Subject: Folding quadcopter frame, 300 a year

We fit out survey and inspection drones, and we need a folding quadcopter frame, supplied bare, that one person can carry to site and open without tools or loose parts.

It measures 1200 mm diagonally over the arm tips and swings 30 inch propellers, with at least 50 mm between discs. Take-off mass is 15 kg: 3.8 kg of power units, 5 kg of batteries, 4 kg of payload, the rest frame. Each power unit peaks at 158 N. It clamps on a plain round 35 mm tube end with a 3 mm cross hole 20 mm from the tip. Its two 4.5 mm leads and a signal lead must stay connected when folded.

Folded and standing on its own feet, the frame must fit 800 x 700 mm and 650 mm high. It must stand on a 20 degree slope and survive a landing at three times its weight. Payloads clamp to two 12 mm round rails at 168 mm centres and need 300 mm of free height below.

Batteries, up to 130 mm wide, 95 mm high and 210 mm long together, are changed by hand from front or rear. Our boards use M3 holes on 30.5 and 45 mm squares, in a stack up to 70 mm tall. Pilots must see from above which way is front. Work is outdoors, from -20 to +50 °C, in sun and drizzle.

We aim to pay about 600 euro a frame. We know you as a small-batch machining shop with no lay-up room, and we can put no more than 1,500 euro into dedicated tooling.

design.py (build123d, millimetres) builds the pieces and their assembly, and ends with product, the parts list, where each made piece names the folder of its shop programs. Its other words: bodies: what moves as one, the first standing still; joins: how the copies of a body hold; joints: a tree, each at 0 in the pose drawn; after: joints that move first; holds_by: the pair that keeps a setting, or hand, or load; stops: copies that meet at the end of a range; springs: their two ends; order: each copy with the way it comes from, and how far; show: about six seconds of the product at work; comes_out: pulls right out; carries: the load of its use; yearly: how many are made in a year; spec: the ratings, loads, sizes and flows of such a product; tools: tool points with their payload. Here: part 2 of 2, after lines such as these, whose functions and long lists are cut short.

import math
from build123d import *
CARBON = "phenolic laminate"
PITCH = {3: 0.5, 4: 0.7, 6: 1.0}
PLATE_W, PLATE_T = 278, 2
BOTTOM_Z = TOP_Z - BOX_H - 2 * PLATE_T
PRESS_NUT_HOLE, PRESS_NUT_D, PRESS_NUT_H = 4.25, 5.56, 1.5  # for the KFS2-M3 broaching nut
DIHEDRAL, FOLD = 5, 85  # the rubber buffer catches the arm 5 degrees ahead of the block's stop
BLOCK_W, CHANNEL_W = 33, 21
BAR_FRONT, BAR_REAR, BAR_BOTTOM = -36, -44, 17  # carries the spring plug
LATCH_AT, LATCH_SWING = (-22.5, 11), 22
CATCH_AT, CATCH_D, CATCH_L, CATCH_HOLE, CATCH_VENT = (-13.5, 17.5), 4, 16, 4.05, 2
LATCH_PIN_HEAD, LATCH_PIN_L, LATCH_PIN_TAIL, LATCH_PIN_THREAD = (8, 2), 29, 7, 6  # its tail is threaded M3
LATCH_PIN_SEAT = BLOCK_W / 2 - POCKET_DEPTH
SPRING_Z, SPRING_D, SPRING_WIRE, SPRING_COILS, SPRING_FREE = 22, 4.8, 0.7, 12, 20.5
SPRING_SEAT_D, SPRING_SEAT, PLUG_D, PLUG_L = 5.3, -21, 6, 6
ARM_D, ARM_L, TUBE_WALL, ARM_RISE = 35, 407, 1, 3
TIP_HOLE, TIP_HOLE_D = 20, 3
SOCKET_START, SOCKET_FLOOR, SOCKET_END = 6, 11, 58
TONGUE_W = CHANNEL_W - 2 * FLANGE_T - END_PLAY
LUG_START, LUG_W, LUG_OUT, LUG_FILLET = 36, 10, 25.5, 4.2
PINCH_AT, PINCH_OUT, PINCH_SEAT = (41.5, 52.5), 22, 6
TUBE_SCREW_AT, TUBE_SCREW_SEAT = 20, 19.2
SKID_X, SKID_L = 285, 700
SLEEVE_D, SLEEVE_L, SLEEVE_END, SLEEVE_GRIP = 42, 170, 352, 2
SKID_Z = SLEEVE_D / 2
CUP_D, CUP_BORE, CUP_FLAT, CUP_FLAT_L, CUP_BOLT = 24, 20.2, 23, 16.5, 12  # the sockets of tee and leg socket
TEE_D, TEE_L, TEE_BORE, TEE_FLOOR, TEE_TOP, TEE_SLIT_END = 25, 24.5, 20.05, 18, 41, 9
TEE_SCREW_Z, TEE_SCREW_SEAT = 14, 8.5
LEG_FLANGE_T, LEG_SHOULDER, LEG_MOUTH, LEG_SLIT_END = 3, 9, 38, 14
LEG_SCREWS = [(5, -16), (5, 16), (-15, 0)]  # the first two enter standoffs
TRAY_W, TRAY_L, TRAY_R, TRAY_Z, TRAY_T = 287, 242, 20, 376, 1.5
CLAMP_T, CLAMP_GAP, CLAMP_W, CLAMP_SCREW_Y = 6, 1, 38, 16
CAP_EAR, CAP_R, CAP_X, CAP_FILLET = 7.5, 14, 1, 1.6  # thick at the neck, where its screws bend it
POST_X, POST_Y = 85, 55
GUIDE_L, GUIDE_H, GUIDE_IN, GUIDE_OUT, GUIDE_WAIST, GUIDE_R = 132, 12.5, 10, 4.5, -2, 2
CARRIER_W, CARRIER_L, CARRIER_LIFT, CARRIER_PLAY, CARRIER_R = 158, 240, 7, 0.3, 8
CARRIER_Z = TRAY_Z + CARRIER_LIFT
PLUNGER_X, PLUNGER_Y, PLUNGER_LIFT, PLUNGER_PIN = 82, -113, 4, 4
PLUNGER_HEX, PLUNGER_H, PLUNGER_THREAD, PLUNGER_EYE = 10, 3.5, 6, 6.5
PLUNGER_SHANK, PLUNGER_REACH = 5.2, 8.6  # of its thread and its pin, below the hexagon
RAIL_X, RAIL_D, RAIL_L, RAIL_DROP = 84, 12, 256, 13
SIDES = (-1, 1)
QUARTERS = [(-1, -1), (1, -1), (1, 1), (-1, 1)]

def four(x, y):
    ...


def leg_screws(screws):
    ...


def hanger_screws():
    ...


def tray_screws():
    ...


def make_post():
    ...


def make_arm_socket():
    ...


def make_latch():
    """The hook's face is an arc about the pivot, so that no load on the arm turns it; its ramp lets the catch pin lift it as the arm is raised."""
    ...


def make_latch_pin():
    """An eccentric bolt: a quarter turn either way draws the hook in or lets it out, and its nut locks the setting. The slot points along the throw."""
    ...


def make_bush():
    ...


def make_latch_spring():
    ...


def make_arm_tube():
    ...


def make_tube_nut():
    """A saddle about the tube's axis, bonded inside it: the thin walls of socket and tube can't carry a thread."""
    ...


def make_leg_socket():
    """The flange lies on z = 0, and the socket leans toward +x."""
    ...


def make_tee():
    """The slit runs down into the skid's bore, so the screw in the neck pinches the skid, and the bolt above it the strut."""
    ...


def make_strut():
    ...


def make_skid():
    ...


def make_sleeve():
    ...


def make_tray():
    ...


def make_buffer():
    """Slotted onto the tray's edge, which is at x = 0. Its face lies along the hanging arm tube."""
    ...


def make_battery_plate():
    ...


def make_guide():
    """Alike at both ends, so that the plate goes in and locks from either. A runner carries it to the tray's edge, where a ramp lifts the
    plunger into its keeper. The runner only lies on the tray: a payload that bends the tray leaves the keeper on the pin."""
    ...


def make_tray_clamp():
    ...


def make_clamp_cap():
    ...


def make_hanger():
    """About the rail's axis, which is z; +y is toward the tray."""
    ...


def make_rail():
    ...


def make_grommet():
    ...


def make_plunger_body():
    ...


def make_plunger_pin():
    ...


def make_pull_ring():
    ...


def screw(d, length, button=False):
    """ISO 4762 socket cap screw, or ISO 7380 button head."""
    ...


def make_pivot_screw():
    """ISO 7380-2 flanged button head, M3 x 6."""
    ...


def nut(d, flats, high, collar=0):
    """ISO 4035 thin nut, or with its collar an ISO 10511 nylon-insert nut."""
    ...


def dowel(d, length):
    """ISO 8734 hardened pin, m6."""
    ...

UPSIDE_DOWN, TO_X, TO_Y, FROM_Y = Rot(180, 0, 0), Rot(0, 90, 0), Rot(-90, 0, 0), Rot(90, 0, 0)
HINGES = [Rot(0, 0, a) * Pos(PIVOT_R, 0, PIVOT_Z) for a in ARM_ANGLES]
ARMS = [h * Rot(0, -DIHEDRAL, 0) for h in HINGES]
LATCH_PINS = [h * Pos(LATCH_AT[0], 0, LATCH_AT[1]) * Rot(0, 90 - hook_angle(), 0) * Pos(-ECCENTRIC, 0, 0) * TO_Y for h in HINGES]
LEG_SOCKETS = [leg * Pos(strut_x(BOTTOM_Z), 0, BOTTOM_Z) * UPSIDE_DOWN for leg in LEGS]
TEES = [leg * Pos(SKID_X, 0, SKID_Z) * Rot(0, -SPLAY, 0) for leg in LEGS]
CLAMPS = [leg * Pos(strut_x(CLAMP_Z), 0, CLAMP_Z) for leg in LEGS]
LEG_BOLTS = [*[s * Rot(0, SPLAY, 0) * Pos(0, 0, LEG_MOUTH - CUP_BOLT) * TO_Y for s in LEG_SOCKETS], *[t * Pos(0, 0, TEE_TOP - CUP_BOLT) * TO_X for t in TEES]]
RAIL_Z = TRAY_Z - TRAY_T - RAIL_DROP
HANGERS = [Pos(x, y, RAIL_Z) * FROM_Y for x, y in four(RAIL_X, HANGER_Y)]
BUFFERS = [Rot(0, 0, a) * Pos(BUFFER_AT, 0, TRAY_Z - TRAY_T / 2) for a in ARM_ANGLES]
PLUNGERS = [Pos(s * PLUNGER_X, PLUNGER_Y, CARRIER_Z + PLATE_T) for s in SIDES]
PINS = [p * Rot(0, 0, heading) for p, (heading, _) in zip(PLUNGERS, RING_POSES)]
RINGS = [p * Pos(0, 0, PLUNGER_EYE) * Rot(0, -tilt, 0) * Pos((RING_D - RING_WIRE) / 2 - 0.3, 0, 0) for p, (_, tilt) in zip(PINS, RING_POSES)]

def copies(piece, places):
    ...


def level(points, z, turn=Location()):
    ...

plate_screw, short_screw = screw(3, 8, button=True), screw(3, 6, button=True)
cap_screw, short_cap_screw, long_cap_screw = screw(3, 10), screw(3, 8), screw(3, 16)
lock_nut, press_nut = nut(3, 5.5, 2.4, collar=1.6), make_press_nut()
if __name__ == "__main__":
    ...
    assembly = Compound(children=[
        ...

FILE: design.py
        *copies(make_pivot_screw(), [h * FROM_Y * Pos(0, 0, BLOCK_W / 2) for h in HINGES]),  # Pivot screw
        *copies(make_latch(), HINGES),  # Latch
        *copies(make_latch_pin(), [p * Pos(0, 0, LATCH_PIN_SEAT) for p in LATCH_PINS]),  # Latch pin
        *copies(lock_nut, [p * UPSIDE_DOWN * Pos(0, 0, LATCH_PIN_SEAT) for p in LATCH_PINS]),  # Latch nut
        *copies(make_latch_spring(), [h * Pos(BAR_REAR + PLUG_L, 0, SPRING_Z) * TO_X for h in HINGES]),  # Latch spring
        *copies(screw(PLUG_D, PLUG_L, button=True), [h * Pos(BAR_REAR, 0, SPRING_Z) * Rot(0, -90, 0) for h in HINGES]),  # Spring plug
        *copies(make_arm_socket(), ARMS),  # Arm socket
        *copies(make_bush(), [a * way * Pos(0, 0, TONGUE_W / 2) for a in ARMS for way in (TO_Y, FROM_Y)]),  # Bush
        *copies(dowel(CATCH_D, CATCH_L), [h * Pos(CATCH_AT[0], -CATCH_L / 2, CATCH_AT[1]) * TO_Y for h in HINGES]),  # Catch pin
        *copies(make_arm_tube(), [a * Pos(SOCKET_FLOOR, 0, ARM_RISE) * TO_X for a in ARMS]),  # Arm tube
        *copies(cap_screw, [a * Pos(x, LUG_W / 2, ARM_RISE - PINCH_OUT) * TO_Y for a in ARMS for x in PINCH_AT]),  # Pinch screw
        *copies(make_tube_nut(), [a * Pos(TUBE_SCREW_AT, 0, ARM_RISE) * Location(Plane.YZ) for a in ARMS]),  # Tube nut
        *copies(short_cap_screw, [a * Pos(TUBE_SCREW_AT, 0, ARM_RISE + TUBE_SCREW_SEAT) for a in ARMS]),  # Tube screw
        *copies(make_leg_socket(), LEG_SOCKETS),  # Leg socket
        *copies(cap_screw, level(leg_screws(LEG_SCREWS[:2]) + leg_screws(LEG_SCREWS[2:]), BOTTOM_Z - LEG_FLANGE_T, UPSIDE_DOWN)),  # Flange screw
        *copies(press_nut, level(leg_screws(LEG_SCREWS[2:]), BOTTOM_Z + PLATE_T)),  # Flange nut
        *copies(make_strut(), [t * Pos(0, 0, TEE_FLOOR) for t in TEES]),  # Strut
        *copies(make_tee(), TEES),  # Tee
        *copies(long_cap_screw, [t * Pos(TEE_SCREW_SEAT, 0, TEE_SCREW_Z) * TO_X for t in TEES]),  # Tee screw
        *copies(screw(3, 28, button=True), [b * Pos(0, 0, CUP_FLAT / 2) for b in LEG_BOLTS]),  # Leg bolt
        *copies(lock_nut, [b * UPSIDE_DOWN * Pos(0, 0, CUP_FLAT / 2) for b in LEG_BOLTS]),  # Leg nut
        *copies(make_skid(), [Pos(s * SKID_X, SKID_L / 2, SKID_Z) * FROM_Y for s in SIDES]),  # Skid
        *copies(make_sleeve(), [Pos(i * SKID_X, j * SLEEVE_END, SKID_Z) * Rot(90 * j, 0, 0) for i, j in QUARTERS]),  # Sleeve
        Pos(0, 0, TRAY_Z - TRAY_T) * make_tray(),  # Tray-1
        *copies(make_buffer(), BUFFERS),  # Buffer
        *copies(make_tray_clamp(), CLAMPS),  # Tray clamp
        *copies(make_clamp_cap(), CLAMPS),  # Clamp cap
        *copies(long_cap_screw, [c * Pos(CLAMP_GAP / 2 + CAP_EAR, s * CLAMP_SCREW_Y, 0) * TO_X for c in CLAMPS for s in SIDES]),  # Clamp screw
        *copies(screw(4, 8), level(tray_screws(), TRAY_Z)),  # Tray screw
        *copies(make_guide(), [Pos(s * POST_X, 0, TRAY_Z) * Rot(0, 0, 90 - 90 * s) for s in SIDES]),  # Guide
        *copies(make_post(), level(four(POST_X, POST_Y), TRAY_Z)),  # Post
        *copies(short_cap_screw, level(four(POST_X, POST_Y), TRAY_Z - TRAY_T, UPSIDE_DOWN)),  # Guide screw
        *copies(plate_screw, level(four(POST_X, POST_Y), BOTTOM_Z + PLATE_T)),  # Post screw
        *copies(make_hanger(), HANGERS),  # Hanger
        *copies(make_grommet(), HANGERS),  # Grommet
        *copies(short_screw, level(hanger_screws(), TRAY_Z)),  # Hanger screw
        *copies(make_rail(), [Pos(s * RAIL_X, RAIL_L / 2, RAIL_Z) * FROM_Y for s in SIDES]),  # Rail
        Pos(0, 0, CARRIER_Z) * make_battery_plate(),  # Battery plate-1
        *copies(make_plunger_body(), PLUNGERS),  # Plunger body
        *copies(make_plunger_pin(), PINS),  # Plunger pin
        *copies(make_pull_ring(), RINGS),  # Pull ring
        *copies(nut(PLUNGER_THREAD, 10, 3), [p * Pos(0, 0, -PLATE_T) * UPSIDE_DOWN for p in PLUNGERS]),  # Plunger nut
    ])


# The product

def named(piece, *numbers):
    return [f"{piece}-{n}" for n in numbers]


def every(piece, count, first=1):
    return named(piece, *range(first, count + 1))


def pair(piece, n):
    return named(piece, 2 * n - 1, 2 * n)


def point(place, x=0, y=0, z=0):
    return [round(v, 3) for v in (place * Pos(x, y, z)).position]


def way(place, x=0, y=0, z=0):
    return [round(v, 6) for v in (place * Pos(x, y, z)).position - place.position]


def put(names, direction, travel):
    return {"put": names, "from": direction, "travel": travel}


def made(name, material, finish, **more):
    return {name: {"folder": name.lower().replace(" ", "_"), "material": material, "finish": finish, **more}}


UP, DOWN = [0, 0, 1], [0, 0, -1]
FOUR = (1, 2, 3, 4)
TWILL, BLACK, RED = "#2e3033 plastic", "#1d1f22 anodised", "#b3141e anodised"
PLUNGER = "ring-pull index plunger M6, 4 mm pin, spring return"


def arm_steps(n):
    hinge, arm = HINGES[n - 1], ARMS[n - 1]
    side, other = way(arm, y=1), way(arm, y=-1)
    return [{"group": f"tube {n}", "steps": [{"put": named("Arm tube", n)}, put(named("Tube nut", n), way(arm, x=-1), 25)]},
            {"group": f"arm {n}", "steps": [
                {"put": named("Arm socket", n)}, put(named("Bush", 2 * n - 1), side, 20), put(named("Bush", 2 * n), other, 20),
                put(named("Catch pin", n), side, 30), put([f"@tube {n}"], way(arm, x=1), 60),
                put(named("Tube screw", n), way(arm, z=1), 15), put(pair("Pinch screw", n), side, 30)]},
            {"group": f"hinge {n}", "steps": [
                {"put": named("Hinge block", n)}, put([f"@arm {n}"], way(hinge, x=1), 50), put(named("Pivot pin", n), side, 40),
                put(named("Pivot screw", n), other, 15), put(named("Latch", n), UP, 40),
                put(named("Latch pin", n), side, 40), put(named("Latch nut", n), other, 15),
                put(named("Latch spring", n), way(hinge, x=-1), 40), put(named("Spring plug", n), way(hinge, x=-1), 25)]},
            put([f"@hinge {n}"], UP, 70), put(every("Bottom screw", 4 * n, 4 * n - 3), DOWN, 15)]


def leg_steps(n):
    return [put(named("Leg socket", n), DOWN, 50), put(named("Flange screw", 8 + n), DOWN, 20),
            *[step for k in (2 * n - 1, 2 * n) for step in (put(named("Standoff", k), UP, 50), put(named("Flange screw", k), DOWN, 20))]]


def plunger_steps(n):
    """The guide slides on from the rear, and its ramp lifts the pin."""
    lifted = {f"{piece}-{n}": [0, 0, PLUNGER_LIFT] for piece in ("Plunger pin", "Pull ring")}
    return [put([f"Plunger body-{n}", f"Plunger pin-{n}"], UP, 20), put(named("Plunger nut", n), DOWN, 15), {"put": named("Pull ring", n), "in_place": "threaded"},
            {**put(named("Guide", n), [0, 1, 0], TRAY_L + 10), "aside": lifted}]


def bolt_steps(n):
    return [put(named("Leg bolt", n), way(LEG_BOLTS[n - 1], z=1), 35), put(named("Leg nut", n), way(LEG_BOLTS[n - 1], z=-1), 12)]


def skid_steps(n, front, rear):
    return [{"group": f"skid {n}", "steps": [
                {"put": named("Skid", n)}, put(named("Tee", front), [0, -1, 0], SKID_L / 2), put(named("Tee", rear), [0, 1, 0], SKID_L / 2),
                put(named("Sleeve", front), [0, -1, 0], SLEEVE_L + 10), put(named("Sleeve", rear), [0, 1, 0], SLEEVE_L + 10)]},
            put([f"@skid {n}"], way(TEES[front - 1], z=-1), 50), *bolt_steps(4 + front), *bolt_steps(4 + rear),
            put(named("Tee screw", front, rear), way(TEES[front - 1], x=1), 25)]


product = {
    "name": "Folding carbon quadcopter frame, 1200 mm",
    "yearly": 300,
    "pieces": {
        **{k: v for name in ("Bottom plate", "Top plate", "Side wall", "Rear wall", "Tray", "Battery plate", "Arm tube", "Strut", "Skid", "Rail")
           for k, v in made(name, CARBON, TWILL).items()},
        **{k: v for name in ("Tube nut", "Leg socket", "Tee", "Hanger", "Standoff", "Post")
           for k, v in made(name, "aluminium 6061-T6", BLACK).items()},
        **{k: v for name in ("Hinge block", "Arm socket", "Tray clamp", "Clamp cap") for k, v in made(name, "aluminium 7075-T6", BLACK).items()},
        **made("Latch", "aluminium 7075-T6", RED),
        **made("Pivot pin", "stainless steel 420", "stainless steel 420"),
        **made("Latch pin", "stainless steel 303", "stainless steel 303", threads=[
            {"male": True, "d": 3, "pitch": PITCH[3], "from": [0, 0, LATCH_PIN_THREAD - LATCH_PIN_L], "to": [0, 0, -LATCH_PIN_L]}]),
        **made("Bush", "phosphor bronze", "bronze"),
        **made("Latch spring", "stainless steel 304", "stainless steel 304"),
        **made("Cover", "ASA", "#17181a plastic"),
        **made("Front panel", "ASA", "#f4f4f0 plastic"),
        **made("Guide", "acetal (POM)", "black plastic"),
        **made("Sleeve", "foam", "#26272a rubber"),
        **made("Buffer", "rubber EPDM", "black rubber"),
        # The screws and lock nuts are plated with black zinc against the weather
        **{name: {"bought": size, "finish": "blackened steel"} for name, size in {
            "Top screw": "ISO7380 M3x8", "Bottom screw": "ISO7380 M3x8", "Post screw": "ISO7380 M3x8", "Hanger screw": "ISO7380 M3x6",
            "Cover screw": "ISO7380 M3x6", "Leg bolt": "ISO7380 M3x28", "Spring plug": "ISO7380 M6x6", "Pinch screw": "ISO4762 M3x10",
            "Tube screw": "ISO4762 M3x8", "Flange screw": "ISO4762 M3x10", "Clamp screw": "ISO4762 M3x16", "Guide screw": "ISO4762 M3x8",
            "Tee screw": "ISO4762 M3x16", "Tray screw": "ISO4762 M4x8", "Latch nut": "ISO10511 M3", "Leg nut": "ISO10511 M3"}.items()},
        "Pivot screw": {"bought": "flanged button head screw ISO 7380-2 M3 x 6", "material": "bolt steel 23MnB4", "finish": "blackened steel", "grams": 0.6, "threads": [
            {"male": True, "d": 3, "pitch": PITCH[3], "from": [0, 0, 0], "to": [0, 0, -6]}]},
        **{name: {"bought": "knurled broaching nut KFS2-M3", "material": "stainless steel 303", "finish": "stainless steel 303", "grams": 0.3, "threads": [
            {"male": False, "d": 3, "pitch": PITCH[3], "from": [0, 0, PRESS_NUT_H], "to": [0, 0, -PRESS_NUT_H]}]} for name in ("Press nut", "Flange nut")},
        "Catch pin": {"bought": f"hardened stainless dowel ISO 8734 C1, {CATCH_D} m6 x {CATCH_L}", "material": "stainless steel 420", "finish": "stainless steel 420", "grams": 1.5},
        "Plunger nut": {"bought": "ISO4035 M6", "finish": "stainless steel 304"},
        "Plunger body": {"bought": PLUNGER, "material": "stainless steel 303", "finish": "stainless steel 303", "grams": 2.5, "threads": [
            {"male": True, "d": PLUNGER_THREAD, "pitch": 1, "from": [0, 0, 0], "to": [0, 0, -PLUNGER_SHANK]}]},
        "Plunger pin": {"bought": PLUNGER, "material": "stainless steel 303", "finish": "stainless steel 303", "grams": 2},
        "Pull ring": {"bought": "split ring 18 x 1.8", "material": "stainless steel 304", "finish": "stainless steel 304", "grams": 1},
        "Grommet": {"bought": "rubber grommet 12 x 16 x 6", "material": "rubber EPDM", "finish": "black rubber", "grams": 1.3},
    },
    "bodies": {
        "frame": ["Bottom plate-1"],
        **{f"arm {n}": [f"Arm socket-{n}", f"Arm tube-{n}", f"Catch pin-{n}", f"Tube nut-{n}", f"Tube screw-{n}", *pair("Bush", n), *pair("Pinch screw", n)] for n in FOUR},
        **{f"latch {n}": [f"Latch-{n}"] for n in FOUR},
        "battery plate": ["Battery plate-1", *every("Plunger body", 2), *every("Plunger nut", 2)],
        **{f"ring pin {n}": [f"Plunger pin-{n}", f"Pull ring-{n}"] for n in (1, 2)},  # the rings swing in their eyes and the pins turn
    },
    "joins": [
        *[join for n in FOUR for join in (
            [f"Arm tube-{n}", f"Arm socket-{n}", "clamp"], [f"Catch pin-{n}", f"Arm socket-{n}", "glue"],
            *[[bush, f"Arm socket-{n}", "press"] for bush in pair("Bush", n)],
            [f"Tube nut-{n}", f"Arm tube-{n}", "glue"], *[[f"Strut-{n}", f"{collar}-{n}", "clamp"] for collar in ("Leg socket", "Tee", "Tray clamp")],
            [f"Press nut-{n}", "Top plate-1", "press"], [f"Flange nut-{n}", "Bottom plate-1", "press"], [f"Grommet-{n}", f"Hanger-{n}", "press"])],
        *[join for n, side in zip(FOUR, (1, 2, 2, 1)) for join in (
            [f"Skid-{side}", f"Tee-{n}", "clamp"], [f"Sleeve-{n}", f"Skid-{side}", "press"], [f"Rail-{side}", f"Grommet-{n}", "press"])],
        *[[f"Pull ring-{n}", f"Plunger pin-{n}", "linked"] for n in (1, 2)],
        ["Front panel-1", "Cover-1", "glue"], *[[f"Buffer-{n}", "Tray-1", "glue"] for n in FOUR],
    ],
    "joints": [
        *[{"name": f"latch {n}", "type": "hinge", "on": "frame", "moves": f"latch {n}", "at": point(h, LATCH_AT[0], 0, LATCH_AT[1]),
           "axis": way(h, y=-1), "range": [0, LATCH_SWING]} for n, h in zip(FOUR, HINGES)],
        # The hook holds the raised arm. The arm is lowered by hand, and then hangs by its weight.
        *[{"name": f"fold {n}", "type": "hinge", "on": "frame", "moves": f"arm {n}", "at": point(h), "axis": way(h, y=1), "range": [0, FOLD],
           "after": {f"latch {n}": LATCH_SWING}, "holds_by": [f"Latch-{n}", f"Catch pin-{n}"]} for n, h in zip(FOUR, HINGES)],
        {"name": "battery slide", "type": "slide", "on": "frame", "moves": "battery plate", "at": [0, 0, CARRIER_Z], "axis": [0, -1, 0],
         "range": [0, (CARRIER_L + GUIDE_L) / 2], "comes_out": True, "after": {"ring pin 1": PLUNGER_LIFT, "ring pin 2": PLUNGER_LIFT}},
        # The plunger's own spring holds its pin down
        *[{"name": f"ring pin {n}", "type": "slide", "on": "battery plate", "moves": f"ring pin {n}", "at": point(p), "axis": UP,
           "range": [0, PLUNGER_LIFT], "holds_by": [f"Plunger body-{n}", f"Plunger pin-{n}"]} for n, p in zip((1, 2), PLUNGERS)],
    ],
    "stops": [
        *[stop for n in FOUR for stop in (
            {"joint": f"fold {n}", "at": 0, "between": [f"Arm socket-{n}", f"Hinge block-{n}"]},
            {"joint": f"fold {n}", "at": FOLD, "between": [f"Arm tube-{n}", f"Buffer-{n}"]},
            {"joint": f"latch {n}", "at": 0, "between": [f"Latch-{n}", "Top plate-1"]},
            {"joint": f"latch {n}", "at": LATCH_SWING, "between": [f"Latch-{n}", "Top plate-1"]})],
        {"joint": "battery slide", "at": 0, "between": ["Battery plate-1", "Guide-1"]},
    ],
    "springs": [{"copy": f"Latch spring-{n}", "from": ["frame", point(h, BAR_REAR + PLUG_L, 0, SPRING_Z)],
                 "to": [f"latch {n}", point(h, SPRING_SEAT, 0, SPRING_Z)]} for n, h in zip(FOUR, HINGES)],
    # The frame is sold bare: it has no drives, boards or cables. The buyer's motor wires, two of 4.5 mm and a signal lead for each arm,
    # are tied in the block's window, pass through its duct and over the socket's hub, and slide in the tube as the arm folds.
    # Cut laminate edges are sanded and sealed first. Screws without a lock nut and plunger nuts get medium threadlocker, but the cover screws
    # a nylon patch; the catch pins get retaining compound. The screws of cover and tube nuts take 0.3 N m, those of clamp caps and pivots 0.5.
    # Hooks, catch pins and eccentrics get a dry PTFE film. With its arm against the upper stop, each latch pin is turned until the hook
    # just falls home, and its nut tightened to 0.5 N m. A band round the walls holds them against the blocks while the top plate goes on.
    # The buffers are EPDM of 60 Shore A, bonded to the tray over a primer. Each arm tube gets a bought label beside its socket:
    # keep fingers out of the hinge, and hold the tube until it hangs.
    "order": [
        {"put": ["Bottom plate-1"]}, put(every("Flange nut", 4), UP, 10),
        *[step for n in FOUR for step in leg_steps(n)],
        *[step for n in FOUR for step in (put(named("Strut", n), way(TEES[n - 1], z=-1), 50), *bolt_steps(n))],
        *[step for n in FOUR for step in arm_steps(n)],
        *[step for n in FOUR for step in [{"group": f"hanger {n}", "steps": [{"put": named("Hanger", n)}, put(named("Grommet", n), [0, -1, 0], 15)]}]],
        {"group": "slide", "steps": [{"put": ["Battery plate-1"]}, *plunger_steps(1), *plunger_steps(2)]},
        {"group": "bay", "steps": [
            {"put": ["Tray-1"]}, *[put(named("Buffer", n), way(BUFFERS[n - 1], x=1), 15) for n in FOUR],
            *[step for n in FOUR for step in (put(named("Tray clamp", n), DOWN, 20), put(named("Tray screw", n), UP, 15),
                                              put([f"@hanger {n}"], DOWN, 30), put(pair("Hanger screw", n), UP, 15))],
            put(["@slide"], UP, 20), *[step for n in FOUR for step in (put(named("Post", n), UP, 20), put(named("Guide screw", n), DOWN, 15))],
            put(every("Rail", 2), [0, -1, 0], RAIL_L)]},
        put(["@bay"], DOWN, 480), put(every("Post screw", 4), UP, 15),
        *[step for n in FOUR for step in (put(named("Clamp cap", n), way(CLAMPS[n - 1], x=1), 30), put(pair("Clamp screw", n), way(CLAMPS[n - 1], x=1), 20))],
        *skid_steps(1, 1, 4), *skid_steps(2, 2, 3),
        put([*every("Side wall", 3), "Rear wall-1"], UP, 60),
        {"group": "deck", "steps": [{"put": ["Top plate-1"]}, put(every("Press nut", 4), DOWN, 10)]},
        put(["@deck"], UP, 30), put(every("Top screw", 32), UP, 15),
        {"group": "cover", "steps": [{"put": ["Cover-1"]}, put(["Front panel-1"], UP, 15)]},
        put(["@cover"], UP, 30), put(every("Cover screw", 4), UP, 15),
    ],
    "show": [
        {"move": {f"latch {n}": LATCH_SWING for n in FOUR}, "seconds": 0.4},
        {"move": {f"fold {n}": FOLD for n in FOUR}, "seconds": 1.8},
        {"move": {f"fold {n}": 0 for n in FOUR}, "seconds": 1.8},
        {"move": {f"latch {n}": 0 for n in FOUR}, "seconds": 0.3},
        {"move": {"ring pin 1": PLUNGER_LIFT, "ring pin 2": PLUNGER_LIFT}, "seconds": 0.3},
        {"move": {"battery slide": 120}, "seconds": 0.8},
        {"move": {"battery slide": 0}, "seconds": 0.8},
        {"move": {"ring pin 1": 0, "ring pin 2": 0}, "seconds": 0.3},
    ],
    "tools": [{"on": "Battery plate-1", "at": [0, 0, CARRIER_Z + PLATE_T], "payload_kg": 5},
              {"on": "Rail-1", "at": [0, 0, RAIL_Z], "payload_kg": 4}],
    # Of the rated 15 kg at take-off, 2.2 are the frame; the rest is taken as 3.8 for four power units, 5 for batteries and 4 for payload.
    "carries": [{"on": ["Battery plate-1"], "newtons": 49}, {"on": every("Rail", 2), "newtons": 39}, {"on": every("Arm tube", 4), "newtons": 37}],
    "spec": {"grams": 2200, "size": [None, None, 580],
             # The arms are alike. A power unit's peak thrust puts 63 N m on the hinge, four times as much as hovering at 15 kg.
             "loads": [{"on": "Arm tube-1", "newtons": 158, "way": UP, "at": point(ARMS[0], SOCKET_FLOOR + ARM_L - TIP_HOLE, 0, ARM_RISE)}]},
}
